We supply small machine shops that load their own milling machines and have nobody to program a robot. They want a seven-axis collaborative robot arm, delivered on its own table stand with controls and a gripper.

1. Payload 12 kg at the tool face, at a reach of 1,300 mm (upper arm, forearm and hand added up, without sideways offsets).
2. At full reach the tool moves at 1.5 m/s or more. It returns to a taught point within ±0.1 mm.
3. Every axis turns at least 300° each way from its middle. No lead runs outside the arm.
4. Operators teach it by leading it by hand at the wrist.
5. The tool face is ISO 9409-1-50-4-M6. The gripper takes parts up to 80 mm wide, grips with 140 N, and comes off to free that face.
6. It works beside people, with contact forces to ISO/TS 15066. A stop removes all torque and holds the arm, whatever the software does. A trapped person can be freed without drive power.
7. Supply 100 to 240 V, single phase, 1,000 W. The controls stay alive for five minutes after a power cut.
8. The arm is sealed to IP61. The controls need IP30.
9. The table offers at least 1 m x 1 m, 750 to 950 mm high, and takes 50 kg of fixtures anywhere. Table and stand fit a floor area of 1.4 m x 1.4 m, leads apart, on uneven floors and without floor bolts.
10. The arm weighs at most 65 kg without gripper, everything together at most 270 kg.
11. We expect 120 a year, at a middle price: below the large robot makers, but not a hobby product.
12. The maker is an ordinary machine builder with machining, sheet metal, welding and assembly. Foundries, moulders, forges, printing services, extruders, platers and board assemblers are within reach.

---

**What the shoulder has to hold**

The payload alone asks 12 x 9.81 x 1.3 = 153 Nm of the shoulder. The links more than double that; from estimated link masses I get 366 Nm with the arm stretched out level. This number sizes the large drives, the base and the stand.

Repeatability rules out ordinary gearing. One arcminute of backlash moves the tool 0.38 mm at 1,300 mm, so even a good planetary gear fails. I take strain-wave gears with frameless motors round a hollow shaft. A 20-bit encoder on each output resolves 2π x 1,300 / 2^20 = 0.008 mm at the tool.

One drive size for all seven joints would be simplest to buy. But the bought pieces of a size 40 drive weigh 4.1 kg, those of a size 20 drive 1.2 kg. Three large drives in the wrist, at levers that add up to 3.0 m, put 2.84 x 9.81 x 3.0 = 84 Nm more on the shoulder: 450 Nm, more than it has. So there are three sizes.

- **J1 and J2, size 40, 160:1.** 3.7 Nm x 160 x 0.75 efficiency = 444 Nm, rated 440. J2 needs 366. J1 carries no gravity on a level floor and only accelerates the arm.
- **J3 and J4, size 32, 120:1.** 2 x 120 x 0.75 = 180 Nm. J3 has its worst case with the elbow bent square: the tool face is then √(608² + 382²) = 718 mm off its axis, which is 85 Nm, and about 16 kg of links at some 0.45 m add 71. That makes 156 Nm.
- **J5 to J7, size 20, 120:1.** 58 Nm. J5 has the payload 234 mm off its axis, 28 Nm, and about 13 Nm of links. J6 has it at 156 mm, 18 Nm. J7 could hold 12 kg almost half a metre off centre.

At 90°/s the J2 motor turns at 2,400 rpm and generates 251 rad/s x 0.165 = 41.5 V, which leaves room under a 48 V rail. Its brake holds 3.5 Nm; the loaded arm puts back 366 / 160 x 0.75 = 1.7 Nm.

**Links side by side, wires through the middle**

A forked elbow blocks itself well before 300°. I set each link beside the one before: the two arm tubes run 207 mm apart, with 107 mm clear between them. Each drive can turn ±360° and has no stop; the controller keeps the links off each other and off the table.

Central amplifiers would need three heavy cores for every motor beyond each joint. Instead each joint has its own drive board, and only a 4.5 mm power lead and a 3.5 mm bus lead run on. They pass through a wire tube of 13 mm bore, turning with the output, and take the twist there. The larger plug measures 12.2 mm across its corners, so finished leads can be threaded through. Slip rings would give endless turning that nobody asks for.

The gear's circular spline is clamped between gear case and motor carrier by long tie screws into the housing. At size 40, sixteen M5 with at least 6.7 kN each on a 58 mm radius hold 16 x 6,700 x 0.15 x 0.058 = 933 Nm by friction, against a peak of 800. Pins clock the case and stop a slip, but have room in the spline, so that only the pilot centres the mesh. Crossed-roller bearings carry the links, in pairs at J1 to J4.

**Housings, tubes and covers at 120 a year**

Six moving joints need only three housing shapes: one shoulder, two arm and three wrist housings. At 120 to 360 a year a die-casting tool is too dear, and milling such hollow shapes from solid wastes most of the block. They are sand cast in A356 with 4.5 mm walls, and only seats, necks, seams and holes are machined. The base is cast in two pieces, which keeps its drive seat within short reach from below for machining and assembly.

The links between are drawn 6061 tubes, 100 mm across with 4 mm wall. The payload bends the upper one by about 0.47 mm at the tool; an 80 mm tube would double that. The ends are bonded over 30 mm. J3's peak of 430 Nm shears the glue by about 1.1 MPa. J2's peak bends the joint and governs: 800 / (π x 0.046² x 0.03) = 4.0 MPa, where structural epoxy bears some 20.

The caps are moulded in PC-ABS and draw along the joint's axis, so a plain two-plate tool does. Arm and wrist caps have a window printed in natural nylon, with a status lamp behind it. Before the cap goes on, a driver reaches the neck's screws from inside through the same opening, so these joints need no flanges outside.

**A hand to lead and a hand to grip**

Two printed grips with keys sit on a hub behind the tool face, 160 mm across. The gripper's motor turns a pinion between two racks: 3.2 Nm / 0.008 m / 2 = 200 N a finger is available for the 140 N asked. Friction of the tilted racks takes 2 x 140 x 43 / 55 x 0.15 = 33 N of it. The pads open to 92 mm. Spring pins in the tool flange feed the gripper, so it comes off with four screws and no plug. They end 2 mm below the floor of the face's recess, where a slim pad on the gripper meets them in their 10 mm hole; 2 mm above the floor they would leave another tool's pilot only 4 of its 6 mm. The locating pin is pressed into the gripper's neck, since one pressed into the face would stay there, 4 mm proud.

**A stand that doesn't nod**

If the base stood on the table plate alone, every move would bend the plate. The base bolts therefore pass through the table into a 12 mm steel plate on a 180 mm square column with 6 mm wall. Under 366 Nm the column's own bending moves the tool about 0.07 mm, and the tubes under it add some (1,094 / 854)³ = 2.1 times the few tenths that they would with feet 854 mm apart. Four corner posts would leave the arm in the middle of a wide span.

The column stands on two cross tubes and two long legs with levelling feet. J1 sits behind the table's middle, 728 mm inside the front feet. An estimated 202 kg of stand, acting 0.65 m behind those feet, resists with 1,288 Nm. The arm's 366, counted from its own axis and so on the safe side, and 50 kg on the front edge, 22 Nm, make 388. A hard stop at J2's peak of 800 makes 822. Sideways, 202 x 9.81 x 0.547 = 1,084 Nm face 800 + 25 from a level arm. To the rear the stand is weakest: its weight acts 0.518 m before the rear feet, and 202 x 9.81 x 0.518 = 1,026 Nm face 800. With the front feet 0.33 m further back and all feet 0.12 m further in, the stand would be 20 kg lighter and still hold a resting arm, 628 Nm against 550, but the hard stop would make 984 and could tip it. An upright arm also pushes at J2's height, which adds at least 800 / 1.3 x 1.33 = 818 Nm and can still lift the feet for a moment.

The table is 12 mm aluminium, 46 kg. In steel it would weigh 133 and break the mass limit. Two beams and two bearers carry it. Fifty kilos on a corner put up to 490 x 919 / 644 = 700 N on one bearer, and the twist of its beam can lower that corner by 0.75 mm. The plate's overhang adds a few millimetres.

**Power and stopping**

The controller hangs on the column, with vent slots 2.2 mm wide. A stop opens the motor rail and a separate enable rail. Without the latter no motor has torque and every brake shuts. A hold-to-run button feeds the enable rail alone, so one axis can be pushed free. A battery unit gives 300 W for ten minutes.

**Putting it together**

Output bearing, flange and gear cup go into each housing on the bench. The housing is screwed to the arm while its bay is empty; then follow motor, brake, board and cap. For service, a cap gives access to board and brake, and the motor comes out backward over the wire tube. J1 has no cap, so for this the base must come off the table.

**Check against the brief**

- Payload and reach: met on rated torque at 1,300 mm, with estimated link masses. The output bearings' moment ratings are to be confirmed.
- Speed: met, 1.3 x 1.57 = 2.0 m/s. Repeatability: to be tested.
- Turning range: met by every drive, ±360°, but missed by J2 on this stand, where the arm meets the table some 130° from upright. I have to ask the buyer whether that will do. Leads: met, all inside, but their life isn't shown: ±360° over some 0.15 m in the small drives is 2,400° a metre, and usual robot cables bear a few hundred. If they fail a twist test, they must become loose fine-stranded cores. Hand teaching: not shown. No joint has a torque sensor, so the controller must feel the hand by motor current; if the effort is too high in a test, the handle needs a force sensor.
- Tool face: met, with all 6 mm of the recess free and no pin left in the face when the gripper is off. Gripper: met, 92 mm and 140 N.
- Contact forces: missed at 1.5 m/s, where the payload alone, in effect 12 x 40 / 52 = 9.2 kg, strikes a chest with 1.5 x √(25,000 x 9.2) = 720 N and ISO/TS 15066 allows 280. Safety scanners must slow the arm near people, to a speed to be tested, and a safety-rated speed monitor must stop it if it runs faster. A clamped chest may take only 140 N, for which the arm also needs a safety-rated force limit. Stop and release: met by the circuit, to be proven.
- Supply voltage: met. 1,000 W: to be tested. Lifting at full speed takes 366 x 1.57 / 0.75 = 766 W before winding losses, and the supply can give 1,500 W for 5 s, more than the brief allows, so the planner must hold combined moves to 1,000 W at the mains. Power cut: met, ten minutes at 300 W.
- IP61 and IP30: to be tested.
- Table: met, 1,194 mm square at 836 mm. The 50 kg are held, at 700 x 787 / 28,400 = 19 MPa in the bearer, of 235, with the corner sag above. Floor area: met, 1,194 x 1,253 mm, on levelling feet without floor bolts. Tipping: met standing still and, by the sum, in a hard stop of J2 with the arm level; missed in one with the arm upright, where 800 + 818 Nm face 1,026 to the rear. There J2's stop must be held below 1,026 / (1 + 1.33 / 1.3) = 507 Nm, and lower still because the links' mass lies nearer to J2 than 1.3 m, by the controller and by a weaker brake, since this one stops with 3.5 x 160 / 0.75 = 747. Both stops are then to be tested.
- Mass: the arm about 58 kg, met by estimate. Everything together about 262 kg, of which the wider feet take 20, for 0.66 m of leg at 15 kg/m and 0.48 m of cross tube at 20. The scanners come on top, so the 270 are not safe yet. Both are to be weighed.
- Price: not costed.

Some weak spots remain. The size 40 tie screws have a margin of only 1.17, so their class and torque are prescribed, and after a crash beyond the peak the axis is calibrated again. J3 has 24 Nm left in its worst pose, and about 8 when the load hangs in the fingers; J5 then has only about 2. Both stay open until the links are weighed; heavier ones need stronger motors there. A part of 11 kg held by pad friction alone (2 x 140 x 0.5 = 140 N) has little reserve, so heavy parts need shaped fingers, which the shop can mill from the soft aluminium ones supplied. For a twofold reserve the controller refuses more than 140 / 2 / 9.81 = 7 kg on flat pads, or less if oily parts slip in a test. A base taken off and refitted may stand turned by 0.5 mrad, 0.65 mm at full reach, so its taught points need checking. The shoulder's thick lugs need chills in the mould to cast soundly.

Next, both before release:

1. Get the buyer's answer on J2, since a no would change the stand.
2. Choose scanners, speed monitor and force limit, and work out their places, fields and wiring. The model that follows has none of them yet.

design.py (build123d, millimetres) builds the pieces and their assembly, and ends with product, the parts list, where each made piece names the folder of its shop programs. Its other words: bodies: what moves as one, the first standing still; joins: how the copies of a body hold; joints: a tree, each at 0 in the pose drawn; stops: copies that meet at the end of a range; couples: gears, screws, belts and cables; cables: drawn only; order: each copy with the way it comes from, and how far; show: about six seconds of the product at work; carries: the load of its use; yearly: how many are made in a year; spec: the ratings, loads, sizes and flows of such a product; drives: what moves each axis; tools: tool points with their payload. Part 1 of 4:

FILE: design.py
"""Seven-axis collaborative arm, 12 kg, with teach handle and parallel gripper, on its table stand."""

import math
from dataclasses import dataclass, replace
from functools import cache

from build123d import *


# ---------------------------------------------------------------- skeleton
TABLE_TOP = 836
BASE_Y = 176  # J1 stands behind the middle of the table
BASE_HEIGHT = 315  # mounting face to the J1 joint line
UPPER_ARM = 692  # J2 to J4
FOREARM = 452  # J4 to J6
TOOL_FACE = 68  # J7 joint line to the tool face
POSE = (-12, 55.5, -57, 141, 90.5, 44, 34)  # degrees from the upright arm
TRAVEL = 360  # each axis, each way

# ---------------------------------------------------------------- fits and threads
SLIP = 0.04  # off a pilot
SPIGOT_SLIP = 0.1  # off a module's spigot; its dowels place it
CLOSE_SLIP = 0.01  # off a pilot that centres a gear or an encoder ring; also on the tool face's pin hole
PIN_SLIP = 0.02  # on the hole that takes a dowel's free end
WIDE_PIN_SLIP, WIDE_PIN_SPAN = 0.06, 100  # the same, where the dowels stand further apart than this
SPLINE_PIN_ROOM = 0.15  # on the circular spline's pin holes, so that its pilot alone centres it
BEARING_FIT = 0.01  # tight on a bearing seat
PRESS = 0.04  # tight on a pressed end
BOND = 0.1  # glue gap on the diameter
RETAINED = 0.03  # a sliding seat that retaining compound fills
NIP = 0.04  # on the crossed-roller bearing's rings; a shim is picked to their measured width
SEAL_FIT = 0.2  # a lip seal is this much larger than its bore
PITCH = {2: 0.4, 3: 0.5, 4: 0.7, 5: 0.8, 6: 1, 8: 1.25, 10: 1.5, 12: 1.75, 16: 2}
TAP_DRILL = {2: 1.6, 3: 2.5, 4: 3.3, 5: 4.2, 6: 5, 8: 6.8, 10: 8.5, 12: 10.2, 16: 14}
CLEARANCE = {2: 2.4, 3: 3.4, 4: 4.5, 5: 5.5, 6: 6.6, 8: 9, 10: 11}
HEAD = {2: 3.8, 3: 5.5, 4: 7, 5: 8.5, 6: 10, 8: 13, 10: 16}  # ISO 4762
KEY = {2: 1.5, 3: 2.5, 4: 3, 5: 4, 6: 5, 8: 6, 10: 8}
SUNK_HEAD = 2.24  # ISO 10642, times the thread
SUNK_BELOW = 0.3  # a countersunk head lies this far under its face
DRILL_POINT = 140

# ---------------------------------------------------------------- the coupling between two modules, measured from the joint line
JOINT_GAP = 0.5
RING_WIDTH, RING_T = 10, 0.8
RING_SEAT = 11
RING_SLIT, RING_GRIP = 1, 0.06  # degrees; closer than its seat
NECK_WALL = 7
SPIGOT = 13
RING_SIZES = (200, 124, 100)
DOWEL, DOWEL_INSET = (6, 16), 9
O_CORD, O_STEP = 2, (1.6, 2.7)
LEAD_IN, LEAD_IN_ANGLE = 1.5, 30  # eases the O-ring into its socket
INDEX_DOT = (2.5, 1)  # diameter, depth
NECK_DOT_AT, COLLAR_DOT_AT, WRIST_DOT_AT = (270, 14), (270, -3), (0, 8)  # angle, height


@dataclass(frozen=True)
class Mount:
    """A socket for a spigot. Screws from inside draw its floor down on the spigot's face, and two dowels clock it."""

    ring_d: float
    floor: float
    hole: float
    screw: tuple
    circle: float
    angles: tuple

    spigot_d = property(lambda s: s.ring_d - 2 * NECK_WALL)
    floor_at = property(lambda s: SPIGOT + s.floor)
    dowel_circle = property(lambda s: s.spigot_d - 2 * DOWEL_INSET)
    face_d = property(lambda s: s.circle + HEAD[s.screw[0]] + 1.5)
    engaged = property(lambda s: s.screw[1] - s.floor)


# The driver comes in through the light panel's opening; two of ten places are left out, where the wire tube is in its way
PAST_THE_TUBE = tuple(36 * k for k in range(10) if k % 5)
SHOULDER_MOUNT = Mount(200, floor=8.5, hole=130, screw=(5, 16), circle=150, angles=tuple(range(15, 360, 30)))
ARM_MOUNT = Mount(124, floor=12, hole=40, screw=(8, 25), circle=54, angles=PAST_THE_TUBE)
WRIST_MOUNT = Mount(100, floor=10, hole=34, screw=(6, 20), circle=46, angles=PAST_THE_TUBE)
TUBE_MOUNT = Mount(100, floor=8.5, hole=54, screw=(5, 16), circle=70, angles=tuple(range(18, 360, 36)))

# ---------------------------------------------------------------- drives: sizes that all three share
ROLLER_W, SHIM_T = 13, 0.5  # crossed-roller bearing
SEAL_W = 5
PILOT, CASE_PILOT = 2, 3
CUP_WALL = 0.6
SHAFT_D, SHAFT_HUB_D, SHAFT_END_D, SHAFT_TIP_D, SHAFT_BORE = 30, 28, 24, 22, 17
HUB_FLAT, END_FLAT = 13, 10.5  # from the axis: under the wave generator; under brake disc and encoder ring
CIRCLIP, CIRCLIP_GROOVE, SHAFT_NOSE = (26.6, 32, 1.5), 1.6, 4  # DIN 471, 28 x 1.5
BALL = ("6806", SHAFT_D, 42, 7, 33.8)  # name, bore, outside, width, over the inner ring
WIRE_TUBE_D, WIRE_TUBE_BORE, WIRE_TUBE_END, WIRE_TUBE_SEAT, TUBE_FLAT = 16, 13, 15, 12, 7.2
TUBE_BALL = ("6802", WIRE_TUBE_END, 24, 5, 17.9)
MOTOR_SEAL, TUBE_SEAL = (SHAFT_D, 37, 4), (WIRE_TUBE_D, 22, 3)  # shaft, bore, width
SPRING_ROOM, SPRING_T = 1, 0.6  # behind the rotor's rear bearing; the wave washer's share of it
WAVE_WASHER = (36, 41.5, 0.5, 1.3)  # bore, outside, strip, free height
ROTOR_SHIM = (WAVE_WASHER[0], BALL[2] - 0.2)  # bore, outside
LEAD_HOLE, LEAD_ANGLE = 6, 125
BRAKE_D, BRAKE_FLANGE_D, BRAKE_FLANGE_T = 57, 71, 3
SPACER_CIRCLE, SPACER_AF, SPACER_STUD = 65, 5.5, 7
ENCODER_D, ENCODER_T, ENCODER_GAP, ENCODER_SCREW = 36, 4, 0.5, (2, 6)
READ_HEAD, MOTOR_HEAD_AT, OUTPUT_HEAD_AT = (7, 8, 3.5), (-15, 0), (15, 0)
ENCODER_CLEAR = READ_HEAD[2] + ENCODER_GAP
BOARD_R, BOARD_T, BOARD_BORE = 37, 1.6, 18
BOARD_TAIL = (56, 30)  # toward the neck: length, half width
BOARD_SCREW = (3, 8)
POWER_PLUG, BUS_PLUG, MOTOR_PLUG = (7.4, 9.7, 17), (6.4, 8.5, 17), (7.4, 15.7, 17)  # the first two pass through a wire tube
BRAKE_PLUG, LAMP_PLUG = (4.5, 6, 8), (4.5, 8, 8)  # under the board
POWER_IN_AT, POWER_OUT_AT, BUS_IN_AT, BUS_OUT_AT = (-49, -21.5), (-49, 21.5), (-36, 10.5), (-36, 22)
MOTOR_PLUG_AT, BRAKE_PLUG_AT, LAMP_PLUG_AT = (-34.5, -20), (24, -21), (30.5, -10.5)
BRIDGE_AT, BRIDGE_H, BRIDGE_HUB_D, BRIDGE_W = 9, 15, 30, 8  # heights from the board
BRIDGE_LEG, BRIDGE_FOOT, BRIDGE_SCREW = (19.5, 24.5), (2.5, 5.5), (3, 12)
LAMP_STRIP, LAMP_ANGLE = (10, 2), 60  # width, thickness


@dataclass(frozen=True)
class Drive:
    """One size of joint drive. Depths run from the joint line back toward the cap."""

    size: int  # of the strain-wave gear
    ratio: int
    roller_bore: float
    rollers: int
    roller_at: float
    gear_d: float
    gear_pilot: float
    spline_w: float
    tie: tuple  # thread, length
    ties: int
    tie_circle: float
    pin: tuple  # diameter, length
    pins: int
    cup_d: float
    cup_l: float
    wave_w: float
    boss: tuple  # diameter, thickness
    nose_d: float
    disc_t: float
    cup_screw: tuple
    cup_screws: int
    cup_circle: float
    flange_t: float
    can_d: float
    stator: tuple  # outside, bore, length
    rotor_bore: float
    plate_screw: tuple
    brake_l: float
    motor_nm: float
    nm_per_amp: float
    brake_nm: float
    rating: tuple  # N m rated, N m peak, degrees a second
    grams: tuple  # bearing, flexspline, circular spline, wave generator, stator, rotor, brake

    roller_d = property(lambda s: s.roller_bore + 30)
    land_d = property(lambda s: s.roller_bore + 8)
    seal_d = property(lambda s: s.roller_d - 8)
    roller_end = property(lambda s: s.roller_at + s.rollers * ROLLER_W)
    seat_at = property(lambda s: s.roller_end + SHIM_T + CASE_PILOT)
    cup_at = property(lambda s: s.roller_end + s.disc_t)
    nose_end = property(lambda s: s.cup_at + s.boss[1])
    cup_end = property(lambda s: s.cup_at + s.cup_l)
    wave_at = property(lambda s: s.cup_end - s.wave_w)
    shaft_at = property(lambda s: s.wave_at - SHAFT_NOSE)
    spline_at = property(lambda s: s.cup_end - s.spline_w + PILOT)
    carrier_at = property(lambda s: s.cup_end - PILOT)
    pin_at = property(lambda s: (s.seat_at + s.spline_at - s.pin[1]) / 2)
    web_at = property(lambda s: s.cup_end + 1.5)
    front_ball_at = property(lambda s: s.web_at + MOTOR_SEAL[2] + 1)
    stator_at = property(lambda s: s.front_ball_at + BALL[3] + 1)
    stator_end = property(lambda s: s.stator_at + s.stator[2])
    rear_ball_at = property(lambda s: s.stator_end + 1)
    lead_at = property(lambda s: s.stator_end - 5)
    lamp_at = property(lambda s: s.carrier_at + s.flange_t + s.tie[0] + 1)
    plate_at = property(lambda s: s.rear_ball_at + PILOT)
    plate_circle = property(lambda s: (s.can_d + s.stator[0]) / 2)
    brake_at = property(lambda s: s.rear_ball_at + BALL[3] + SPRING_ROOM + 2.5)
    encoder_at = property(lambda s: s.brake_at + s.brake_l + 1)
    board_at = property(lambda s: s.encoder_at + ENCODER_T + ENCODER_CLEAR)
    board_top = property(lambda s: s.board_at + BOARD_T)
    spacer_l = property(lambda s: s.board_at - s.brake_at - BRAKE_FLANGE_T)
    tube_at = property(lambda s: s.nose_end - WIRE_TUBE_SEAT)
    tube_shoulder = property(lambda s: s.board_top + ENCODER_CLEAR)
    tube_end = property(lambda s: s.board_top + BRIDGE_H)


# J1 and J2; the circular spline is ordered with a slim, dowelled flange to suit the shoulder (138 in the catalogue)
LARGE = Drive(size=40, ratio=160, roller_bore=70, rollers=2, roller_at=13, gear_d=126, gear_pilot=106, spline_w=25, tie=(5, 80), ties=16, tie_circle=116, pin=(5, 50), pins=4,
              cup_d=102, cup_l=50, wave_w=17, boss=(68, 9), nose_d=32, disc_t=8, cup_screw=(10, 30), cup_screws=8, cup_circle=52,
              flange_t=14, can_d=106, stator=(94, 60, 44), rotor_bore=44, plate_screw=(3, 20), brake_l=24,
              motor_nm=3.7, nm_per_amp=0.165, brake_nm=3.5, rating=(440, 800, 90), grams=(350, 300, 750, 600, 1050, 300, 380))
# J3 and J4
MEDIUM = Drive(size=32, ratio=120, roller_bore=60, rollers=2, roller_at=6.5, gear_d=110, gear_pilot=88, spline_w=20, tie=(5, 60), ties=12, tie_circle=100, pin=(5, 40), pins=2,
               cup_d=82, cup_l=42, wave_w=14, boss=(54, 7), nose_d=26, disc_t=4, cup_screw=(8, 25), cup_screws=8, cup_circle=40,
               flange_t=9, can_d=89, stator=(76, 48, 32), rotor_bore=37, plate_screw=(3, 16), brake_l=16,
               motor_nm=2, nm_per_amp=0.165, brake_nm=2, rating=(180, 430, 120), grams=(300, 150, 480, 300, 520, 120, 250))
# J5 to J7; the circular spline has the wide flange of a housed unit
SMALL = Drive(size=20, ratio=120, roller_bore=50, rollers=1, roller_at=7, gear_d=96, gear_pilot=62, spline_w=14, tie=(4, 45), ties=6, tie_circle=88, pin=(4, 30), pins=2,
              cup_d=51, cup_l=29, wave_w=10, boss=(38, 5), nose_d=20, disc_t=4, cup_screw=(5, 16), cup_screws=8, cup_circle=29,
              flange_t=8, can_d=80, stator=(68, 44, 20), rotor_bore=35, plate_screw=(3, 16), brake_l=12,
              motor_nm=0.65, nm_per_amp=0.11, brake_nm=0.6, rating=(58, 105, 180), grams=(270, 50, 380, 90, 240, 38, 170))
DRIVES = (LARGE, LARGE, MEDIUM, MEDIUM, SMALL, SMALL, SMALL)

# ---------------------------------------------------------------- housings and covers
CAST_STOCK, CAST_FILLET = 2.5, 4
CAP_WALL = 3
GASKET_T, GASKET_GAP = 1.5, 1
PANEL_GAP = 0.1  # glue
POST_D, POST_WELL, POST_FLOOR, POST_DRAFT = 14, 10, 3, 1
CAP_SCREW = (3, 8)
SEALING_WASHER = {3: (3.2, 7, 0.5), 4: (4.3, 9, 0.8)}  # nylon, under the caps' screws
NECK_TAPER = 0.05  # on the diameter
SEAM_LEAN = 2  # the panel narrows toward its front by twice this
SEAM_CORNERS = (11, 16)  # radii at the panel's front and where it turns into the slant


@dataclass(frozen=True)
class Shell:
    """A housing with its cap. Z is the joint's axis, 0 at the joint line; the neck points to -X.

    A row is a section from the side opposite the neck (x, depth) to the neck's side (x, depth),
    with its half width, the x of its widest line, and its fullness (2 is an ellipse). The last row is the seam."""

    drive: Drive
    rows: tuple
    dome: tuple  # height and inset on the outer side, height and inset on the neck's side, inset of the flanks, crown
    mount: Mount
    neck_at: float  # joint line to the neck's axis
    neck_out: float  # axis to the joint line before
    blend: float
    wall: float
    panel: tuple = ()  # x of its seam, depth of its front and of its rear
    lug: tuple = ()  # x and half spacing of the screws of the cap's bracket

    neck_d = property(lambda s: s.mount.ring_d)
    neck = property(lambda s: Plane((-s.neck_out, 0, -s.neck_at), x_dir=(0, 0, 1), z_dir=(1, 0, 0)))

    def seam_at(self, x):
        x0, d0, x1, d1 = self.rows[-1][:4]
        return d0 + (d1 - d0) * (x - x0) / (x1 - x0)


SHOULDER = Shell(LARGE, ((62, 0, -62, 0, 62, 0, 2), (67, 20, -78, 22, 71, -5, 2.1), (69, 42, -100, 50, 83, -18, 2.3), (69, 72, -130, 92, 96, -42, 2.4),
                         (69, 104, -148, 150, 102, -55, 2.4), (69, 170, -150, 275, 102, -57, 2.4)),
                 dome=(70, 50, 36, 32, 24, 8), mount=SHOULDER_MOUNT, neck_at=173, neck_out=175, blend=8, wall=4.5)
ARM = Shell(MEDIUM, ((50, 0, -50, 0, 50, 0, 2), (56, 14, -60, 14, 56, -1, 2), (61, 32, -77, 33, 63, -6, 2.3), (61, 54, -94, 60, 70, -16, 2.6),
                     (61, 78, -99, 98, 73, -22, 2.7), (60, 132, -99, 193, 72, -22, 2.7)),
            dome=(30, 22, 35, 21, 20, 7), mount=ARM_MOUNT, neck_at=120, neck_out=115, blend=9, wall=4.5, panel=(48, 35, 106), lug=(-56, 41))
WRIST = Shell(SMALL, ((50, 0, -50, 0, 50, 0, 2), (53, 10, -53, 10, 53, 0, 2), (56, 24, -60, 26, 55, -3, 2.3), (57, 42, -70, 50, 56, -10, 2.8),
                      (57, 64, -75, 80, 56, -15, 3), (56, 115, -75, 162, 55, -15, 3)),
              dome=(17, 19, 17, 21, 22, 5), mount=WRIST_MOUNT, neck_at=88, neck_out=87, blend=7, wall=4.5, panel=(44, 27, 88), lug=(-46, 39.5))
SHELLS = (None, SHOULDER, ARM, ARM, WRIST, WRIST, WRIST)
SHOULDER_LUGS = ((-32, 87), (-112, 72))  # x, half spacing of the cap's screws
LUG_D, LUG_L, LUG_BELOW = 14, 22, 6
LUG_SCREW = (4, 12)
BRACKET_AT, BRACKET_T, BRACKET_W, BRACKET_BAR_X = 9, 5, 9, -24  # over the board, which it doesn't touch
BRACKET_LUG, BRACKET_SEAT = (10, 16), (13, 1.5)  # diameter and length; spot face
SPREADER_X, SPREADER_Y, SPREADER_T = (-28, 16), (-20, -79), 5  # under the transistors of J2, and out to the shoulder's wall
SPREADER_SCREWS = ((-14, -73), (6, -73))  # on the board's axes
SPREADER_SEAT, SPREADER_HOLE = (20, 1.5), 9  # spot face on the lugs; round the board's spacer
GAP_PAD, SPREADER_GAP = (16, 2), 1.5  # width and free thickness; under the board
BACK_STOCK = 2  # on the inside of a neck's floor

# ---------------------------------------------------------------- base: Z is J1, 0 at its joint line; the barrel bulges to -X
BASE_RING = 200
BARREL = (100, -128, 108, -20)  # x at the front and the back, half width, x of the widest line
BARREL_SLOPE = 46  # depth of the chamfer under the ring
BASE_SEAM = 143
DECK_RELIEF = (130, 0.5)  # outside this diameter the shoulder has room to tilt under its load
BASE_WALL, BASE_DECK, BASE_BOSS_D = 9, 12, 138
BASE_JOIN = (140, 150, 168)  # opening, pilot, screw circle
BASE_JOIN_T, BASE_JOIN_SCREW, BASE_JOIN_SCREWS = 14, (6, 25), 8
FOOT_D, FOOT_X, FOOT_T, FOOT_RISE = 266, -16, 11, 4
FOOT_BOLTS = [(a * x, b * y) for x, y in ((106, 60), (60, 106)) for a in (1, -1) for b in (1, -1)]
FOOT_BOLT, FOOT_BOLT_SEAT = (8, 30), 7
FOOT_DOWEL_SPAN = 240  # blind, from below
SOCKETS = ((24, 1.5, 72), (16, 1.5, 104))  # power and bus: thread, pitch, height over the table
SOCKET_PAD = (36, 110)  # diameter, distance from the middle plane

# ---------------------------------------------------------------- tubes
TUBE_D = 100
TUBE_WALL, TUBE_LAP, TUBE_BOND = 4, 30, 0.4  # the ends are bonded in a jig that sets length and turn
COLLAR_L, TUBE_END_L = 38, 3
TUBE_END_T, ACCESS_D = 15, 9.5  # a long driver reaches the tube flange's screws through the far end
UPPER_SPAN = UPPER_ARM - ARM.neck_at - ARM.neck_out
FORE_SPAN = FOREARM - WRIST.neck_at - WRIST.neck_out

# ---------------------------------------------------------------- handle and gripper, measured from the J7 joint line
TOOL_RING = (96, 5)  # bore, end
HUB_D, HUB_AT, HUB_END = 76, 20, 58
HUB_ARMS = (80, 44)
HUB_PILOT, HUB_BORE, HUB_ROOM, HUB_ROOM_AT = 40, 34, 40, 24
HUB_PIN, HUB_PIN_ANGLES = (4, 10), (90, 270)  # toward the wrist, toward the tool
HUB_SCREW, HUB_SCREWS, HUB_SCREW_SEAT = (4, 50), 8, 5
HUB_MID = (HUB_AT + HUB_END) / 2
GRIP, GRIP_R = (40, 46, 36), 8
GRIP_SCREW, GRIP_SCREW_Y = (3, 35), 6
END_KEY, SIDE_KEY, TOP_KEY, KEY_T, KEY_DEEP = (22, 14), 15, 9, 2.5, 1.5
TOOL_SOCKET = (12, 1)
ISO_RIM, ISO_RECESS, ISO_CIRCLE, ISO_PIN = 63, (31.5, 6), 50, 6  # ISO 9409-1-50-4-M6
HANDLE_BOARD_D, HANDLE_BOARD_SCREW, HANDLE_BOARD_PITCH, HANDLE_SPACER = 38.5, (3, 6), 26, 6
HANDLE_BOARD_AT = HUB_END - 3 - HANDLE_SPACER
KEY_PLUG, TOOL_PLUG = (4.3, 8, 5), (10, 4.3, 5)
HANDLE_BUS_AT, KEY_PLUG_X, TOOL_PLUG_AT = (0, -10.5), 14.5, (0, 2)
CONTACT_D, CONTACT_PAD, CONTACT_AT = 10, (9, 12), TOOL_FACE - ISO_RECESS[1] - 2  # below the recess's floor spring pins meet a slim pad, which stands out of the gripper's pilot
NECK_PILOT_AT = TOOL_FACE - 4
NECK_D, NECK_FLANGE_T, FLARE = 44, 9, (62, 34)
NECK_BORE = 34
GRIPPER_SCREW, SCALLOP = (6, 16), (11, 24)
NECK_COVER, NECK_COVER_AT, NECK_COVER_SCREW, NECK_COVER_PITCH = (9, 16, 2), 86, (2, 6), 10
NECK_PORT = 5  # under the cover
GUIDE, GUIDE_AT, GUIDE_R = (102, 48, 22), 177, 5
GUIDE_END = GUIDE_AT + GUIDE[2]
GUIDE_SCREW, GUIDE_SCREW_X, GUIDE_SCREW_SEAT = (4, 25), 22, 6
SLOT_Y, SLOT_HEAD, SLOT_STEM, SLOT_LIP = 13, (12, 6), 6, 5
SLOT_PLAY = 0.1
GIB_SCREW, GIB_PITCH, GIB_SCREWS = (3, 5), 20, 5
GIB_PLAY = 0.02  # the gib screws are set this near the rack
MODULE, PINION_TEETH, BACKLASH = 0.8, 20, 0.06
PINION_R = MODULE * PINION_TEETH / 2
PINION_HUB = (14, 8)
RACK = (-5, 50.5)  # ends along the guide, open
STROKE = 46  # each finger
STOP_PIN, STOP_GROOVE = (3, 12), (3.4, 2.5)  # in the back of each rack
GEARMOTOR, GEARMOTOR_SHAFT, GEARMOTOR_PILOT = (32, 82), 6, 19
GEARMOTOR_SCREW, GEARMOTOR_CIRCLE, GEARMOTOR_SCREW_SEAT = (3, 20), 26, 7
CARRIER_T, CARRIER_SCREW, CARRIER_SCREW_X = 5, (3, 10), (36, 46)
CARRIER_LEGS, BLADE_W, FOOT_W = (30, 50), 14, 11
FINGER, FINGER_AT, FINGER_R = (12, 27, 43), 213, 5
FINGER_SCREW, FINGER_SCREW_Z = (3, 10), (225, 243)
PAD_T = 1.5

# ---------------------------------------------------------------- stand
LEG, LEG_WALL, LEG_R = (76, 102), 6, 12
LEG_X, LEG_Y, LEG_TOP = 547, (-592, 656), 204
LEVELLER_INSET, LEVELLER_HOLE = 40, 38
BUSH_D, BUSH_L, BUSH_OUT = 32, 70, 6
BUSH_THREAD = 36
STEM, LEVELLER_D = (16, 170), 72
COLUMN_Y, COLUMN, COLUMN_WALL, COLUMN_R = 190, 180, 6, 18
CROSS_Y = 83
CROSS_WALL = 8  # takes the column's bolts
FOOT_PLATE, FOOT_PLATE_T, FOOT_PLATE_R = 250, 10, 35
COLUMN_BOLT = (8, 20)
TABLE, TABLE_T, TABLE_R = 1194, 12, 50
TRIM_T, TRIM_H = 2, 28
GRID, GRID_ROWS = 101.6, 11
TOP_PLATE, TOP_PLATE_T = 300, 12
BEARER, BEARER_X, BEARER_Y = (50, 80), 322, (-450, 560)
BEAM, BEARER_WALL, BEARER_R = (80, 60), 6, 9
TABLE_SCREW, TABLE_THREAD = (6, 20), 7.5  # the grid's threads are blind
TABLE_SCREWS = ((0, -388), (-13, -410), (13, -410), (0, 165), (0, 282))  # from a bearer's middle line
CORNER_AT, CORNER_SCREW = 542, (8, 25)
COLUMN_FOOT = LEG_TOP + FOOT_PLATE_T
COLUMN_TOP = TABLE_TOP - TABLE_T - TOP_PLATE_T
SIDE_PLATE_T, SIDE_PLATE_Y, SIDE_PLATE_Z = 5, (25, 420), (266, 600)
SIDE_SCREW, SIDE_SCREWS = (6, 12), [(y, z) for y in (-58, 58) for z in (370, 560)]
BATTERY, BATTERY_AT = (120, 250, 95), (352, 440)
SIDE_EARTH_AT = (352, 288)
BATTERY_SCREW, BATTERY_SCREWS = (4, 12), [(y, z) for y in (-40, 40) for z in (-90, 90)]

# ---------------------------------------------------------------- controller: X across, Y back from the front of the case, Z up
CASE, CASE_T, CASE_LIP = (120, 380, 370), 1.5, 16
CASE_AT, CASE_SPACER = (106, 56, 279), 16
CASE_SCREW, LID_SCREW, CLINCH_HOLE = (6, 25), (4, 8), 5.4
BEZEL_T, BEZEL_RIM, BEZEL_STEP = 16, 10, (22, 130, 24)  # the wide rim: width, height, rise of its slope
VENT_W = 2.2  # of every slot in the IP30 case
GRILLE_T, GRILLE_SLOT, GRILLE_PITCH = 1, (30, VENT_W), 9
LAMP, LAMP_Z = (9, 26), 70
UNITS = {"Power supply": ((295, 105, 41), (0, 0)), "Computer": ((150, 45, 110), (45, -150)), "Safety relay": ((100, 45, 95), (-100, -125)),
         "Braking shunt": ((100, 45, 50), (80, -82))}  # size, place on the wall
UNIT_SCREW = (4, 8)
EARTH_STUD, EARTH_LUG = (4, 10), (4.3, 8, 0.8)
EARTH_AT, LID_EARTH_AT, REAR_EARTH_AT = (140, 110), (150, -110), (30, 20)

# ---------------------------------------------------------------- on the table
TABLET_SIZE, TABLET_HIGH, TABLET_R, TABLET_EDGE = (213, 292), (72, 14), 9, 5
TABLET_SKIRT = ((17, 0, 4), (38, 50, 6), (190, 0, 4))  # the notch in its sides
TABLET_WALL, TABLET_DRAFT = 2.5, 2
GLASS, DISPLAY, SCREEN_AT = (262, 172, 1), (240, 150, 7), 108
TABLET_AT = (360, -358, -3)  # x, y, turn
STOP_BOX, STOP_LID, STOP_GLAND, STOP_AT = (72, 68, 34), 22, (20, 20), (-470, -382, -8)
JAW, JAWS_AT = (152, 18, 50), ((-296, -88, 0), (-410, -290, -58), (-178, -398, -86))
RELAY_BOX, RELAY_BOX_AT = (168, 210, 56), (-296, 440, -19)
MAINS_PLUG, MAINS_PLUG_AT = (28, 40), (240, 740)  # on the floor


# ================================================================ features
@dataclass(frozen=True)
class Holes:
    """Like holes. Each place lies on the face, its Z pointing out of the work."""

    places: tuple
    d: float
    depth: float
    thread: float = 0
    thread_depth: float = 0
    pitch: float = 0
    sink: float = 0
    seat: tuple = ()  # counterbore: diameter, depth
    reamed: bool = False
    through: bool = False

    def tool(self):
        mouth = self.thread or self.d
        steps = [(self.seat[0], 1), (self.seat[0], -self.seat[1]), (mouth, -self.seat[1])] if self.seat else [(mouth, 1)]
        if self.sink:
            steps = [(self.sink + 2, 1), (mouth, (mouth - self.sink) / 2)]
        if self.through:
            steps += [(mouth, -self.depth - 1), (0, -self.depth - 1)]
        else:
            point = self.d / 2 / math.tan(math.radians(DRILL_POINT / 2))
            steps += [(mouth, -self.thread_depth), (self.d, -self.thread_depth)] * bool(self.thread) + [(self.d, -self.depth), (0, -self.depth - point)]
        return Solid.revolve(Face(Wire.make_polygon([(d / 2, 0, z) for d, z in [(0, 1), *steps]])), 360, Axis.Z)


def tapped(places, m, engaged):
    """Blind threads for screws that go in so far."""
    thread = math.ceil(engaged + 1.5 * PITCH[m])
    return Holes(tuple(places), TAP_DRILL[m], thread + math.ceil(2 * PITCH[m]), m, thread, PITCH[m])


def tapped_through(places, m, wall, pitch=0):
    return Holes(tuple(places), m - pitch if pitch else TAP_DRILL[m], wall, m, wall, pitch or PITCH[m], through=True)


def drilled(places, d, wall, **more):
    return Holes(tuple(places), d, wall, through=True, **more)


def pin_slip(span):
    return WIDE_PIN_SLIP if span > WIDE_PIN_SPAN else PIN_SLIP


def dowelled(places, dowel, play=0):
    """Blind holes for half a dowel."""
    return Holes(tuple(places), dowel[0] + play, dowel[1] / 2 + 1, reamed=True)


def countersunk(places, m, wall):
    return drilled(places, CLEARANCE[m], wall, sink=SUNK_HEAD * m + 2 * SUNK_BELOW)


def drill(*sets):
    """Cuts the holes into the part that is being built."""
    for holes in sets:
        tool = holes.tool()
        add([tool.moved(place) for place in holes.places], mode=Mode.SUBTRACT, clean=False)


DOWN = Rot(180, 0, 0)


def circle_of(d, count, z, facing=1, first=None):
    """Places on a bolt circle, the first half a pitch from X."""
    first = 180 / count if first is None else first
    return [Rot(0, 0, first + k * 360 / count) * Pos(d / 2, 0, z) * (DOWN if facing < 0 else Pos()) for k in range(count)]


def radial(d, z, angles):
    return [Rot(0, 0, a) * Pos(d / 2, 0, z) * Rot(0, 90, 0) for a in angles]


def facing(point, way):
    return Plane(point, z_dir=way).location


def sunk(places, by=SUNK_BELOW):
    return [place * Pos(0, 0, -by) for place in places]


def outline(corners):
    """A sketch through corners (x, y). A third value rounds the corner, or chamfers it if negative."""
    with BuildSketch() as sketch:
        with BuildLine():
            Polyline(*[c[:2] for c in corners], close=True)
        make_face()
        for x, y, size in (c for c in corners if len(c) > 2):
            corner = sketch.vertices().sort_by_distance((x, y, 0))[0]
            fillet(corner, size) if size > 0 else chamfer(corner, -size)
    return sketch.face()


def plate_sketch(size, r, *holes):
    """A rounded plate with holes (diameter, places)."""
    with BuildSketch() as sketch:
        RectangleRounded(*size, r)
        for d, places in holes:
            with Locations(*places):
                Circle(d / 2, mode=Mode.SUBTRACT)
    return sketch.face()


def half_section(*corners):
    """The sketch that a round piece is revolved from, through corners (diameter, z)."""
    return Plane.XZ * outline([(c[0] / 2, *c[1:]) for c in corners])


def round_piece(section, *holes):
    with BuildPart() as piece:
        revolve(section, Axis.Z)
        drill(*holes)
    return piece.part


def ring(bore, d, z0, z1):
    return round_piece(half_section((bore, z0), (d, z0), (d, z1), (bore, z1)))


STAND = (Align.CENTER, Align.CENTER, Align.MIN)
HANG = (Align.CENTER, Align.CENTER, Align.MAX)


# ================================================================ standard parts
def socket_screw(section, key, top, deep):
    with BuildPart() as screw:
        revolve(section, Axis.Z)
        with BuildSketch(Plane.XY.offset(top)):
            RegularPolygon(key / 2, 6, major_radius=False)
        extrude(amount=-deep, mode=Mode.SUBTRACT)
    return screw.part


@cache
def make_cap_screw(m, length):
    """ISO 4762."""
    return socket_screw(half_section((0, -length), (m, -length, -0.12 * m), (m, 0), (HEAD[m], 0), (HEAD[m], m, -0.08 * m), (0, m)), KEY[m], m, 0.55 * m)


@cache
def make_sunk_screw(m, length):
    """ISO 10642."""
    return socket_screw(half_section((0, -length), (m, -length, -0.1 * m), (m, (1 - SUNK_HEAD) * m / 2), (SUNK_HEAD * m, 0), (0, 0)), 0.63 * m, 0, 0.44 * m)


@cache
def make_set_screw(m, length):
    """ISO 4026."""
    return socket_screw(half_section((0, -length), (m, -length, -0.15 * m), (m, 0), (0, 0)), m / 2, 0, 0.6 * m)


@cache
def make_dowel(d, length):
    """ISO 2338."""
    return round_piece(half_section((0, 0), (d, 0, -0.1 * d), (d, length, -0.1 * d), (0, length)))


def make_nut(m, flats, high):
    with BuildPart() as nut:
        with BuildSketch():
            RegularPolygon(flats / 2, 6, major_radius=False)
            Circle(m / 2, mode=Mode.SUBTRACT)
        extrude(amount=high)
    return nut.part


def make_washer(bore, d, thick):
    return ring(bore, d, 0, thick)


def make_stud(m, length):
    """Self-clinching, its head flush with the sheet."""
    return round_piece(half_section((0, 0), (m, 0), (m, length, -0.12 * m), (0, length)))


def make_clinch_nut():
    """M4, its shank in the sheet."""
    return round_piece(half_section((4, -0.9), (5.4, -0.9), (5.4, 0), (7.9, 0), (7.9, 2), (4, 2)))


def make_tube_ball_ring(outer):
    _, bore, d, width, inner = TUBE_BALL
    return ring(inner + 0.2, d, 0, width) if outer else ring(bore, inner, 0, width)


def make_rotor_ball_ring(outer):
    _, bore, d, width, inner = BALL
    gap, back = (0.1, d) if outer else (0, bore)
    land, race, low, high = inner + 2 * gap, (inner + d) / 2 + 2 * gap, width / 4 - gap, 3 * width / 4 + gap
    return round_piece(half_section((back, 0), (land, 0), (land, low), (race, low), (race, high), (land, high), (land, width), (back, width)))


def make_lip_seal(shaft, bore, width):
    """The open side, which faces the grease, is toward -Z."""
    d, t = bore + SEAL_FIT, (bore - shaft) / 5
    return round_piece(half_section((shaft + t, 0), (d, 0), (d, -width, -0.3), (bore - t, -width), (bore - t, -0.3 * width), (shaft + 2 * t, -0.3 * width),
                                    (shaft + t, -0.9 * width), (shaft, -0.75 * width), (shaft, -0.6 * width)))


def make_circlip():
    bore, d, thick = CIRCLIP
    with BuildPart() as clip:
        with BuildSketch():
            Circle(d / 2)
            Circle(bore / 2, mode=Mode.SUBTRACT)
            Rectangle(d, 4, align=(Align.MIN, Align.CENTER), mode=Mode.SUBTRACT)
        extrude(amount=thick)
    return clip.part


# ================================================================ the coupling between two modules
def mount_screw_places(mount, z):
    return [Rot(0, 0, angle) * Pos(mount.circle / 2, 0, z) for angle in mount.angles]


def dowel_places(mount, z=SPIGOT):
    return circle_of(mount.dowel_circle, 2, z, first=0)


def spigot_corners(mount):
    """From the spigot's flank over the O-ring's step to its end face."""
    d = mount.spigot_d
    return [(d - SPIGOT_SLIP, SPIGOT - O_STEP[1], -0.3), (d - 2 * O_STEP[0], SPIGOT - O_STEP[1]), (d - 2 * O_STEP[0], SPIGOT, -0.3)]


def socket_mouth(mount):
    """The lead-in, from the end face inward."""
    return [(mount.spigot_d + 2 * LEAD_IN * math.tan(math.radians(LEAD_IN_ANGLE)), JOINT_GAP), (mount.spigot_d, JOINT_GAP + LEAD_IN)]


def spigot_holes(mounts):
    """The dowels' seats, and the threads for each mount that the spigot takes."""
    return dowelled(dowel_places(mounts[0]), DOWEL), *(tapped(mount_screw_places(mount, SPIGOT), mount.screw[0], mount.engaged) for mount in mounts)


def floor_holes(mount, at=Pos(), stock=0):
    """For the screws and the dowels, drilled from the socket."""
    return (drilled([at * place * DOWN for place in mount_screw_places(mount, SPIGOT)], CLEARANCE[mount.screw[0]], mount.floor + stock),
            drilled([at * place * DOWN for place in dowel_places(mount)], DOWEL[0] + pin_slip(mount.dowel_circle), mount.floor + stock, reamed=True))


def index_dot(d, angle, z, at=Pos()):
    """A mark by which two pieces are lined up."""
    return Holes((at * radial(d, z, [angle])[0],), *INDEX_DOT)


@cache
def make_joint_ring(ring_d):
    """A slit spring band that trims the joint."""
    start = (JOINT_GAP + RING_SEAT - RING_WIDTH) / 2
    d = ring_d - RING_GRIP
    inside = d - 2 * RING_T
    with BuildPart() as band:
        revolve(half_section((inside, start), (d, start), (d, start + RING_WIDTH), (inside, start + RING_WIDTH)), Axis.Z, 360 - RING_SLIT)
    return band.part


def o_ring_bore(ring_d):
    return ring_d - 2 * (NECK_WALL + O_CORD)


def make_o_ring(ring_d):
    with BuildPart() as seal:
        Torus((o_ring_bore(ring_d) + O_CORD) / 2, O_CORD / 2)
    return seal.part


# ================================================================ housings and covers
def section(x0, d0, x1, d1, half, mid, full):
    """One row of a shell as a face: nearly an ellipse on the outer side, fuller on the neck's side."""
    points = []
    for k in range(32):
        c, s = math.cos(k * math.pi / 16), math.sin(k * math.pi / 16)
        n = 2 + (full - 2) / 3 if c > 0 else full
        r = (abs(c) ** n + abs(s) ** n) ** (-1 / n)
        x = mid + (x0 - mid if c > 0 else mid - x1) * c * r
        points.append(Vector(x, half * s * r, -d0 - (d1 - d0) * (x - x0) / (x1 - x0)))
    return Face(Wire([Edge.make_spline(points, periodic=True, parameters=list(range(33)))]))


def faired(rows, count):
    """Rows at even steps, on curves through the given ones that never overshoot them."""
    steps = [math.hypot((b[1] + b[3] - a[1] - a[3]) / 2, b[4] - a[4]) for a, b in zip(rows, rows[1:])]
    rates = [[(v - u) / h for u, v in zip(a, b)] for a, b, h in zip(rows, rows[1:], steps)]
    slopes = [rates[0], *([2 * p * q / (p + q) if p * q > 0 else 0 for p, q in zip(a, b)] for a, b in zip(rates, rates[1:])), rates[-1]]
    out = []
    for i in range(count):
        run, k = i * sum(steps) / (count - 1), 0
        while k < len(steps) - 1 and run > steps[k]:
            run, k = run - steps[k], k + 1
        t, h = run / steps[k], steps[k]
        out.append([(1 + 2 * t) * (1 - t) ** 2 * a + t * (1 - t) ** 2 * h * p + t * t * (3 - 2 * t) * b + t * t * (t - 1) * h * q
                    for a, b, p, q in zip(rows[k], rows[k + 1], slopes[k], slopes[k + 1])])
    return out


def inset(rows, wall):
    """The rows of the room behind a wall."""
    out = []
    for k, (x0, d0, x1, d1, half, mid, full) in enumerate(rows):
        a, b = rows[max(k - 1, 0)], rows[min(k + 1, len(rows) - 1)]
        across = lambda i, j: wall * math.hypot(1, (b[i] - a[i]) / (b[j] - a[j]))
        out.append((x0 - across(0, 1), d0, x1 + across(2, 3), d1, half - across(4, 3), mid, full))
    return out


def dome_rows(seam, dome, wall):
    """The cap's rounded edge and crown, from the seam on."""
    x0, d0, x1, d1, half, mid, full = seam
    high0, in0, high1, in1, flank = (v - wall for v in dome[:5])
    slant, rows = (d1 - d0) / (x0 - x1), []
    for degrees in (22, 42, 60, 76):
        up, inward = math.sin(math.radians(degrees)), 1 - math.cos(math.radians(degrees))
        rows.append((x0 - in0 * inward, d0 + high0 * up + slant * in0 * inward, x1 + in1 * inward, d1 + high1 * up - slant * in1 * inward, half - flank * inward, mid, full))
    x0, d0, x1, d1, half = rows[-1][:5]
    x, d = (x0 + x1) / 2, (d0 + d1) / 2
    for f in (0.82, 0.6, 0.36, 0.12):
        crown = dome[5] * (1 - f * f)
        rows.append((x + (x0 - x) * f, d + (d0 - d) * f + crown, x + (x1 - x) * f, d + (d1 - d) * f + crown, half * f, x + (mid - x) * f, full))
    return rows


def lofted(rows):
    with BuildPart() as body:
        loft([section(*row) for row in rows])
    return body.part


@cache
def skin(shell, wall=0):
    """Housing and cap as one body, or the room behind a cover's wall."""
    rows = inset(faired(shell.rows, 15), wall)
    return lofted(faired(rows + dome_rows(rows[-1], shell.dome, wall), 36))


@cache
def bay(shell):
    """The room in a housing, running on past the seam."""
    rows = inset(faired(shell.rows, 15), shell.wall)
    x0, d0, x1, d1, *rest = rows[-1]
    return lofted(rows + [(x0, d0 + past, x1, d1 + past, *rest) for past in (14, 28, 42)])


def neck_body(shell, start=JOINT_GAP):
    """The neck, drawn in a little where it runs into the body."""
    d, deep = shell.neck_d, shell.neck_out + shell.rows[-1][5] - 8
    return shell.neck.location * round_piece(half_section((0, start), (d + NECK_TAPER * (RING_SEAT - start), start), (d - NECK_TAPER * (deep - RING_SEAT), deep), (0, deep)))


@cache
def outer_body(shell, start=JOINT_GAP):
    with BuildPart() as body:
        add(skin(shell))
        add(neck_body(shell, start))
        fillet(body.faces().filter_by(GeomType.CONE).edges().filter_by(GeomType.BSPLINE), shell.blend)
    return body.part


def cored_sections(shell, stock=0, past=0):
    """What the core forms on the joint's axis and in the neck, less the stock that is machined away."""
    s, d, hole = shell.drive, shell.mount.spigot_d, shell.mount.hole - 2 * stock
    floor, deep = shell.mount.floor_at + BACK_STOCK, shell.neck_out + shell.rows[-1][5] - 12
    front = half_section((0, past), (s.seal_d - 2 - 2 * stock, past), (s.seal_d - 2 - 2 * stock, -s.seat_at - 10), (0, -s.seat_at - 10))
    neck = half_section((0, -past), (d - 2 * stock, -past), (d - 2 * stock, SPIGOT - stock), (hole, SPIGOT - stock), (hole, floor), (d, floor, CAST_FILLET), (d - 4, deep), (0, deep))
    return front, neck


def shoulder_lugs():
    """Where the cap's screws meet the shoulder's lugs."""
    return [Pos(x, side * y, LUG_BELOW - SHOULDER.seam_at(x)) * DOWN for x, y in SHOULDER_LUGS for side in (1, -1)]


def bracket_lugs(shell, stock=0):
    """Where the screws of a cap's bracket meet the housing."""
    x, y = shell.lug
    return [Pos(x, side * y, -shell.drive.board_top - BRACKET_AT - stock) * DOWN for side in (1, -1)]

def spreader_lugs(stock=0):
    """Where the screws of the heat spreader meet the shoulder."""
    return [Pos(0, 0, -LARGE.board_at) * DOWN * Pos(x, y, stock - SPREADER_GAP - SPREADER_T) for x, y in SPREADER_SCREWS]


def lugs(shell):
    """Each reaches out into the wall."""
    places, (d, length) = (bracket_lugs(shell, BRACKET_SEAT[1]), BRACKET_LUG) if shell.lug else (shoulder_lugs() + spreader_lugs(SPREADER_SEAT[1]), (LUG_D, LUG_L))
    with BuildPart() as bosses:
        for x, y, z in (place.position for place in places):
            with BuildSketch(Plane.XY.offset(z)):
                with Locations((x, y + math.copysign(LUG_D, y))):
                    SlotCenterToCenter(2 * LUG_D, d, rotation=90)
            extrude(amount=length)
    return bosses.part


def cored_room(shell, stock=0, past=0):
    """The bay between the gear's seat and the seam, and the room in the neck, less the neck's floor and the lugs."""
    with BuildPart() as room:
        add(bay(shell))
        split(bisect_by=Plane.XY.offset(-shell.drive.seat_at - CAST_STOCK), keep=Keep.BOTTOM)
        with Locations(shell.neck.location):
            Cylinder(shell.neck_d / 2 - 3, shell.mount.floor_at + BACK_STOCK, align=STAND, mode=Mode.SUBTRACT)
        add(shell.neck.location * round_piece(cored_sections(shell, stock, past)[1]))
        add(lugs(shell), mode=Mode.SUBTRACT)
    return room.part


def drive_seat(s):
    """The bores for lip seal, crossed-roller bearing and gear case."""
    stop, end = s.seal_d - 2, s.seat_at + CAST_STOCK + 1
    return half_section((0, 1), (s.seal_d + 3, 1), (s.seal_d, -0.5), (s.seal_d, -SEAL_W), (stop, -SEAL_W), (stop, -s.roller_at), (s.roller_d, -s.roller_at),
                        (s.roller_d, -s.seat_at, -0.5), (s.gear_d + 1, -s.seat_at), (s.gear_d + 1, -end), (0, -end))


def pin_places(s, depth):
    return circle_of(s.tie_circle, s.pins, -depth, -1, first=0)


def seat_holes(s):
    """For the tie screws, whose friction takes the gear's torque, and for the pins that clock it."""
    m, length = s.tie
    return (tapped(circle_of(s.tie_circle, s.ties, -s.seat_at, -1), m, length - (s.carrier_at + s.flange_t - s.seat_at)),
            Holes(tuple(pin_places(s, s.seat_at)), s.pin[0] + pin_slip(s.tie_circle), math.ceil(s.seat_at - s.pin_at + 1), reamed=True))


def seam_corners(shell, gap=0, spare=0):
    """The seam as seen along Y: (x, z, radius), from the outer side to the neck's side."""
    top, bottom = shell.rows[-1][0] + 15 + spare, shell.rows[-1][2] - 12 - spare
    slant = lambda x: (x, -shell.seam_at(x) - gap * math.hypot(1, shell.seam_at(0) - shell.seam_at(1)))
    if not shell.panel:
        return [slant(top), slant(bottom)]
    x, front, _ = shell.panel
    return [(top, -front - gap), (x + SEAM_LEAN + gap, -front - gap, SEAM_CORNERS[0] - gap), (*slant(x - SEAM_LEAN + gap), SEAM_CORNERS[1] + gap), slant(bottom)]


def cover_zone(shell, gap=0, spare=0):
    """All that lies beyond the seam by the gap."""
    corners = seam_corners(shell, gap, spare)
    far = -shell.rows[-1][3] - 100
    with BuildPart() as zone:
        extrude(Plane.XZ * outline([*corners, (corners[-1][0], far), (corners[0][0], far)]), shell.rows[-1][4] + 10 + spare, both=True)
    return zone.part


def lug_holes(shell):
    m, length = LUG_SCREW
    if not shell.lug:
        return tapped(shoulder_lugs(), m, length - POST_FLOOR)
    return replace(tapped(bracket_lugs(shell, BRACKET_SEAT[1]), m, length - BRACKET_T + BRACKET_SEAT[1]), seat=BRACKET_SEAT)


def spreader_lug_holes(shell):
    m, length = LUG_SCREW
    return [replace(tapped(spreader_lugs(SPREADER_SEAT[1]), m, length - SPREADER_T + SPREADER_SEAT[1]), seat=SPREADER_SEAT)] * (shell is SHOULDER)


def neck_dots(shell):
    return [index_dot(shell.neck_d, *NECK_DOT_AT, shell.neck.location)] * (shell is ARM)


@cache
def make_housing(shell):
    d, mount, neck = shell.neck_d, shell.mount, shell.neck.location
    with BuildPart() as housing:
        add(outer_body(shell))
        add(cored_room(shell), mode=Mode.SUBTRACT)
        add(cover_zone(shell), mode=Mode.SUBTRACT)
        revolve(drive_seat(shell.drive), Axis.Z, mode=Mode.SUBTRACT)
        add(neck * ring(d - 2 * RING_T, d + 2 * shell.blend + 2, 0, RING_SEAT), mode=Mode.SUBTRACT)
        add(neck * round_piece(half_section((0, JOINT_GAP), *socket_mouth(mount), (0, JOINT_GAP + LEAD_IN))), mode=Mode.SUBTRACT)
        with Locations(neck * Pos(0, 0, mount.floor_at)):  # faced for the screw heads
            Cylinder(mount.face_d / 2, BACK_STOCK + 1, align=STAND, mode=Mode.SUBTRACT)
        drill(*seat_holes(shell.drive), *floor_holes(mount, neck, BACK_STOCK), lug_holes(shell), *spreader_lug_holes(shell), *neck_dots(shell))
    return housing.part


def bracket_post_places(z, way=1):
    return circle_of(SPACER_CIRCLE, 2, z, way)


def bracket_sketch(shell):
    x, y = shell.lug
    post = SPACER_CIRCLE / 2
    with BuildSketch() as sketch:
        for side in (1, -1):
            SlotCenterPoint((x / 2, side * (y + post) / 2), (x, side * y), BRACKET_W)
        with Locations((BRACKET_BAR_X, 0)):
            Rectangle(BRACKET_W, SPACER_CIRCLE + BRACKET_W / 2)
        fillet([v for v in sketch.vertices() if abs(v.X - BRACKET_BAR_X) < BRACKET_W], 2)
    return sketch.face()


def bracket_holes(shell):
    x, y = shell.lug
    return drilled([Pos(x, side * y, BRACKET_T) for side in (1, -1)], CLEARANCE[LUG_SCREW[0]], BRACKET_T), tapped_through(bracket_post_places(BRACKET_T), CAP_SCREW[0], BRACKET_T)


def make_cap_bracket(shell):
    """Carries the cap from the housing's lugs, so that no knock on the cap reaches the board."""
    return plate(bracket_sketch(shell), BRACKET_T, *bracket_holes(shell))


def spreader_sketch(far=SPREADER_Y[1]):
    (left, right), near = SPREADER_X, SPREADER_Y[0]
    with BuildSketch() as sketch:
        with Locations((left, far)):
            RectangleRounded(right - left, near - far, 3, align=Align.MIN)
        with Locations((0, -SPACER_CIRCLE / 2)):
            Circle(SPREADER_HOLE / 2, mode=Mode.SUBTRACT)
    return sketch.face()


def spreader_holes():
    return drilled([Pos(x, y, SPREADER_T) for x, y in SPREADER_SCREWS], CLEARANCE[LUG_SCREW[0]], SPREADER_T)


def make_heat_spreader():
    """J2 carries the arm all the time; this leads the heat of its bridge into the housing."""
    return plate(spreader_sketch(), SPREADER_T, spreader_holes())


def make_gap_pad():
    """Stuck on the heat spreader, and squeezed by the board."""
    return plate(spreader_sketch(SPREADER_Y[0] - GAP_PAD[0]), GAP_PAD[1])


def post_places(shell):
    """A cap stands on its bracket, or on the shoulder's lugs."""
    return bracket_post_places(-shell.drive.board_top - BRACKET_AT - BRACKET_T, -1) if shell.lug else shoulder_lugs()


def cap_posts(shell):
    post = round_piece(half_section((0, 0), (POST_D, 0), (POST_D + 200 * math.tan(math.radians(POST_DRAFT)), 100), (0, 100)))
    return [place * post for place in post_places(shell)]


def cap_wells(shell):
    hole = CLEARANCE[(LUG_SCREW if shell is SHOULDER else CAP_SCREW)[0]]
    well = round_piece(half_section((0, 0), (hole, 0), (hole, POST_FLOOR), (POST_WELL, POST_FLOOR, 0.5), (POST_WELL + 200 * math.tan(math.radians(POST_DRAFT)), 100), (0, 100)))
    return [place * well for place in post_places(shell)]


def panel_zone(shell, gap):
    with BuildPart() as zone:
        with Locations((0, 0, -shell.panel[2] + gap)):
            Box(400, 400, 200, align=STAND)
    return zone.part


@cache
def make_cap(shell):
    """Moulded; it draws along the joint's axis."""
    with BuildPart() as room:
        add(skin(shell, CAP_WALL))
        add(cap_posts(shell), mode=Mode.SUBTRACT)
    with BuildPart() as zone:
        add(cover_zone(shell, GASKET_GAP))
        if shell.panel:
            add(panel_zone(shell, 0), mode=Mode.SUBTRACT)
        with Locations(*[place * Pos(0, 0, -1) for place in post_places(shell)]):
            Cylinder(POST_D / 2 + 0.6, 2 * LUG_BELOW + 2, align=STAND)
    with BuildPart() as cap:
        add(skin(shell))
        add(zone.part, mode=Mode.INTERSECT)
        add(room.part, mode=Mode.SUBTRACT)
        add(cap_wells(shell), mode=Mode.SUBTRACT)
    return cap.part


def make_light_panel(shell):
    """The window through which the status lamp shines. It is bonded to the cap, and comes off with it."""
    with BuildPart() as panel:
        add(skin(shell))
        add(cover_zone(shell, GASKET_GAP), mode=Mode.INTERSECT)
        add(panel_zone(shell, PANEL_GAP), mode=Mode.INTERSECT)
        add(skin(shell, CAP_WALL), mode=Mode.SUBTRACT)
    return panel.part


def make_gasket(shell):
    """Foam tape laid along the housing's rim."""
    with BuildPart() as gasket:
        add(cover_zone(shell))
        add(cover_zone(shell, GASKET_T), mode=Mode.SUBTRACT)
        add(skin(shell, 0.6), mode=Mode.INTERSECT)
        add(bay(shell), mode=Mode.SUBTRACT)
    return gasket.part


# ================================================================ joint drives
def flange_rear(s):
    """The output flange from its seal land back to the nose that centres the flexspline."""
    shoulder, nose, seat = s.roller_at - SHIM_T + NIP, s.nose_d - CLOSE_SLIP, s.roller_bore + BEARING_FIT
    return [(WIRE_TUBE_BORE, -s.tube_at), (WIRE_TUBE_END, -s.tube_at), (WIRE_TUBE_END, -s.nose_end, -0.3), (nose, -s.nose_end, -0.5),
            (nose, -s.roller_end), (seat, -s.roller_end, -0.8), (seat, -shoulder), (s.land_d, -shoulder, -0.6), (s.land_d, JOINT_GAP)]


def cup_holes(s):
    m, length = s.cup_screw
    return tapped(circle_of(s.cup_circle, s.cup_screws, -s.roller_end, -1), m, length - s.boss[1] - s.disc_t)


def output_flange_section(s, mount):
    return half_section(*flange_rear(s), (mount.spigot_d - SPIGOT_SLIP, JOINT_GAP, -0.3), *spigot_corners(mount), (WIRE_TUBE_BORE, SPIGOT, -2))


def make_output_flange(s, *mounts):
    return round_piece(output_flange_section(s, mounts[0]), cup_holes(s), *spigot_holes(mounts))


def shim_sizes(s, outer):
    return (s.seal_d, s.roller_d - 0.2) if outer else (s.roller_bore + 0.2, s.land_d - 1)


def make_shim(s, outer):
    """Behind the bearing's outer ring, or before its inner ring."""
    start = s.roller_end if outer else s.roller_at - SHIM_T
    return ring(*shim_sizes(s, outer), -start - SHIM_T, -start)


def clamp_disc_section(s):
    return half_section((s.nose_d, -s.roller_end, -0.3), (s.land_d, -s.roller_end, -0.3), (s.land_d, -s.cup_at, -0.3), (s.nose_d, -s.cup_at, -0.3))


def clamp_disc_holes(s):
    return drilled(circle_of(s.cup_circle, s.cup_screws, -s.cup_at, -1), CLEARANCE[s.cup_screw[0]], s.disc_t)


def make_clamp_disc(s):
    """Holds the crossed-roller bearing's inner ring on the output flange."""
    return round_piece(clamp_disc_section(s), clamp_disc_holes(s))


def tie_clearance(s, start, end):
    return drilled(circle_of(s.tie_circle, s.ties, -end, -1), CLEARANCE[s.tie[0]], end - start)


def gear_case_section(s):
    nose, pilot, step = s.roller_end + SHIM_T - NIP, s.roller_d - CLOSE_SLIP, s.cup_at + (1 if s.gear_pilot > s.seal_d else 7)
    return half_section((s.seal_d, -nose, -0.3), (pilot, -nose, -0.4), (pilot, -s.seat_at), (s.gear_d, -s.seat_at, -0.5),
                        (s.gear_d, -s.spline_at, -0.5), (s.gear_pilot, -s.spline_at, -0.4), (s.gear_pilot, -step), (s.seal_d, -step))


def gear_case_holes(s):
    return tie_clearance(s, s.seat_at, s.spline_at), drilled(pin_places(s, s.spline_at), s.pin[0], s.spline_at - s.seat_at, reamed=True)


def make_gear_case(s):
    """Holds the crossed-roller bearing's outer ring and centres the circular spline. Its pins reach into spline and housing."""
    return round_piece(gear_case_section(s), *gear_case_holes(s))


def carrier_section(s):
    (_, seal_d, seal_w), ball_d = MOTOR_SEAL, BALL[2] - BEARING_FIT
    d, flange_end, lip = s.stator[0], s.carrier_at + s.flange_t, seal_d - 1.5
    return half_section((lip, -s.web_at - seal_w), (seal_d, -s.web_at - seal_w), (seal_d, -s.web_at, -0.5), (s.gear_pilot, -s.web_at), (s.gear_pilot, -s.carrier_at, -0.4),
                        (s.gear_d, -s.carrier_at, -0.5), (s.gear_d, -flange_end, -0.5), (s.can_d, -flange_end), (s.can_d, -s.plate_at, -0.4), (d, -s.plate_at, -0.5), (d, -s.stator_at),
                        (d - 5, -s.stator_at), (d - 5, 1 - s.stator_at), (ball_d, 1 - s.stator_at, -0.4), (ball_d, -s.front_ball_at), (lip, -s.front_ball_at))


def carrier_holes(s):
    m, length = s.plate_screw
    return tie_clearance(s, s.carrier_at, s.carrier_at + s.flange_t), tapped(circle_of(s.plate_circle, 4, -s.plate_at, -1), m, length - (s.brake_at - s.plate_at))


def make_motor_carrier(s):
    """Takes the rotor's front bearing, and the seal that keeps the gear's grease from motor and brake.

    The stator is bonded in, since a light shrink fit in aluminium lets go at working heat; its lead drops into a slot that the rear plate closes."""
    with BuildPart() as carrier:
        revolve(carrier_section(s), Axis.Z)
        with Locations(Rot(0, 0, LEAD_ANGLE) * Pos(s.plate_circle / 2, 0, LEAD_HOLE / 2 - s.lead_at)):
            Box(s.can_d - s.stator[0], LEAD_HOLE, s.stator[2], align=HANG, mode=Mode.SUBTRACT)
        drill(*carrier_holes(s))
    return carrier.part


def rear_plate_section(s):
    _, _, ball_d, ball_w, _ = BALL
    pilot, seat, floor = s.stator[0] - CLOSE_SLIP, ball_d + CLOSE_SLIP, s.rear_ball_at + ball_w + SPRING_ROOM
    return half_section((seat, -s.rear_ball_at, -0.4), (pilot, -s.rear_ball_at, -0.4), (pilot, -s.plate_at), (s.can_d, -s.plate_at, -0.4),
                        (s.can_d, -s.brake_at, -0.4), (ball_d - 6, -s.brake_at, -0.3), (ball_d - 6, -floor), (seat, -floor))


def spacer_places(depth, count=4, first=0):
    return circle_of(SPACER_CIRCLE, count, -depth, -1, first)
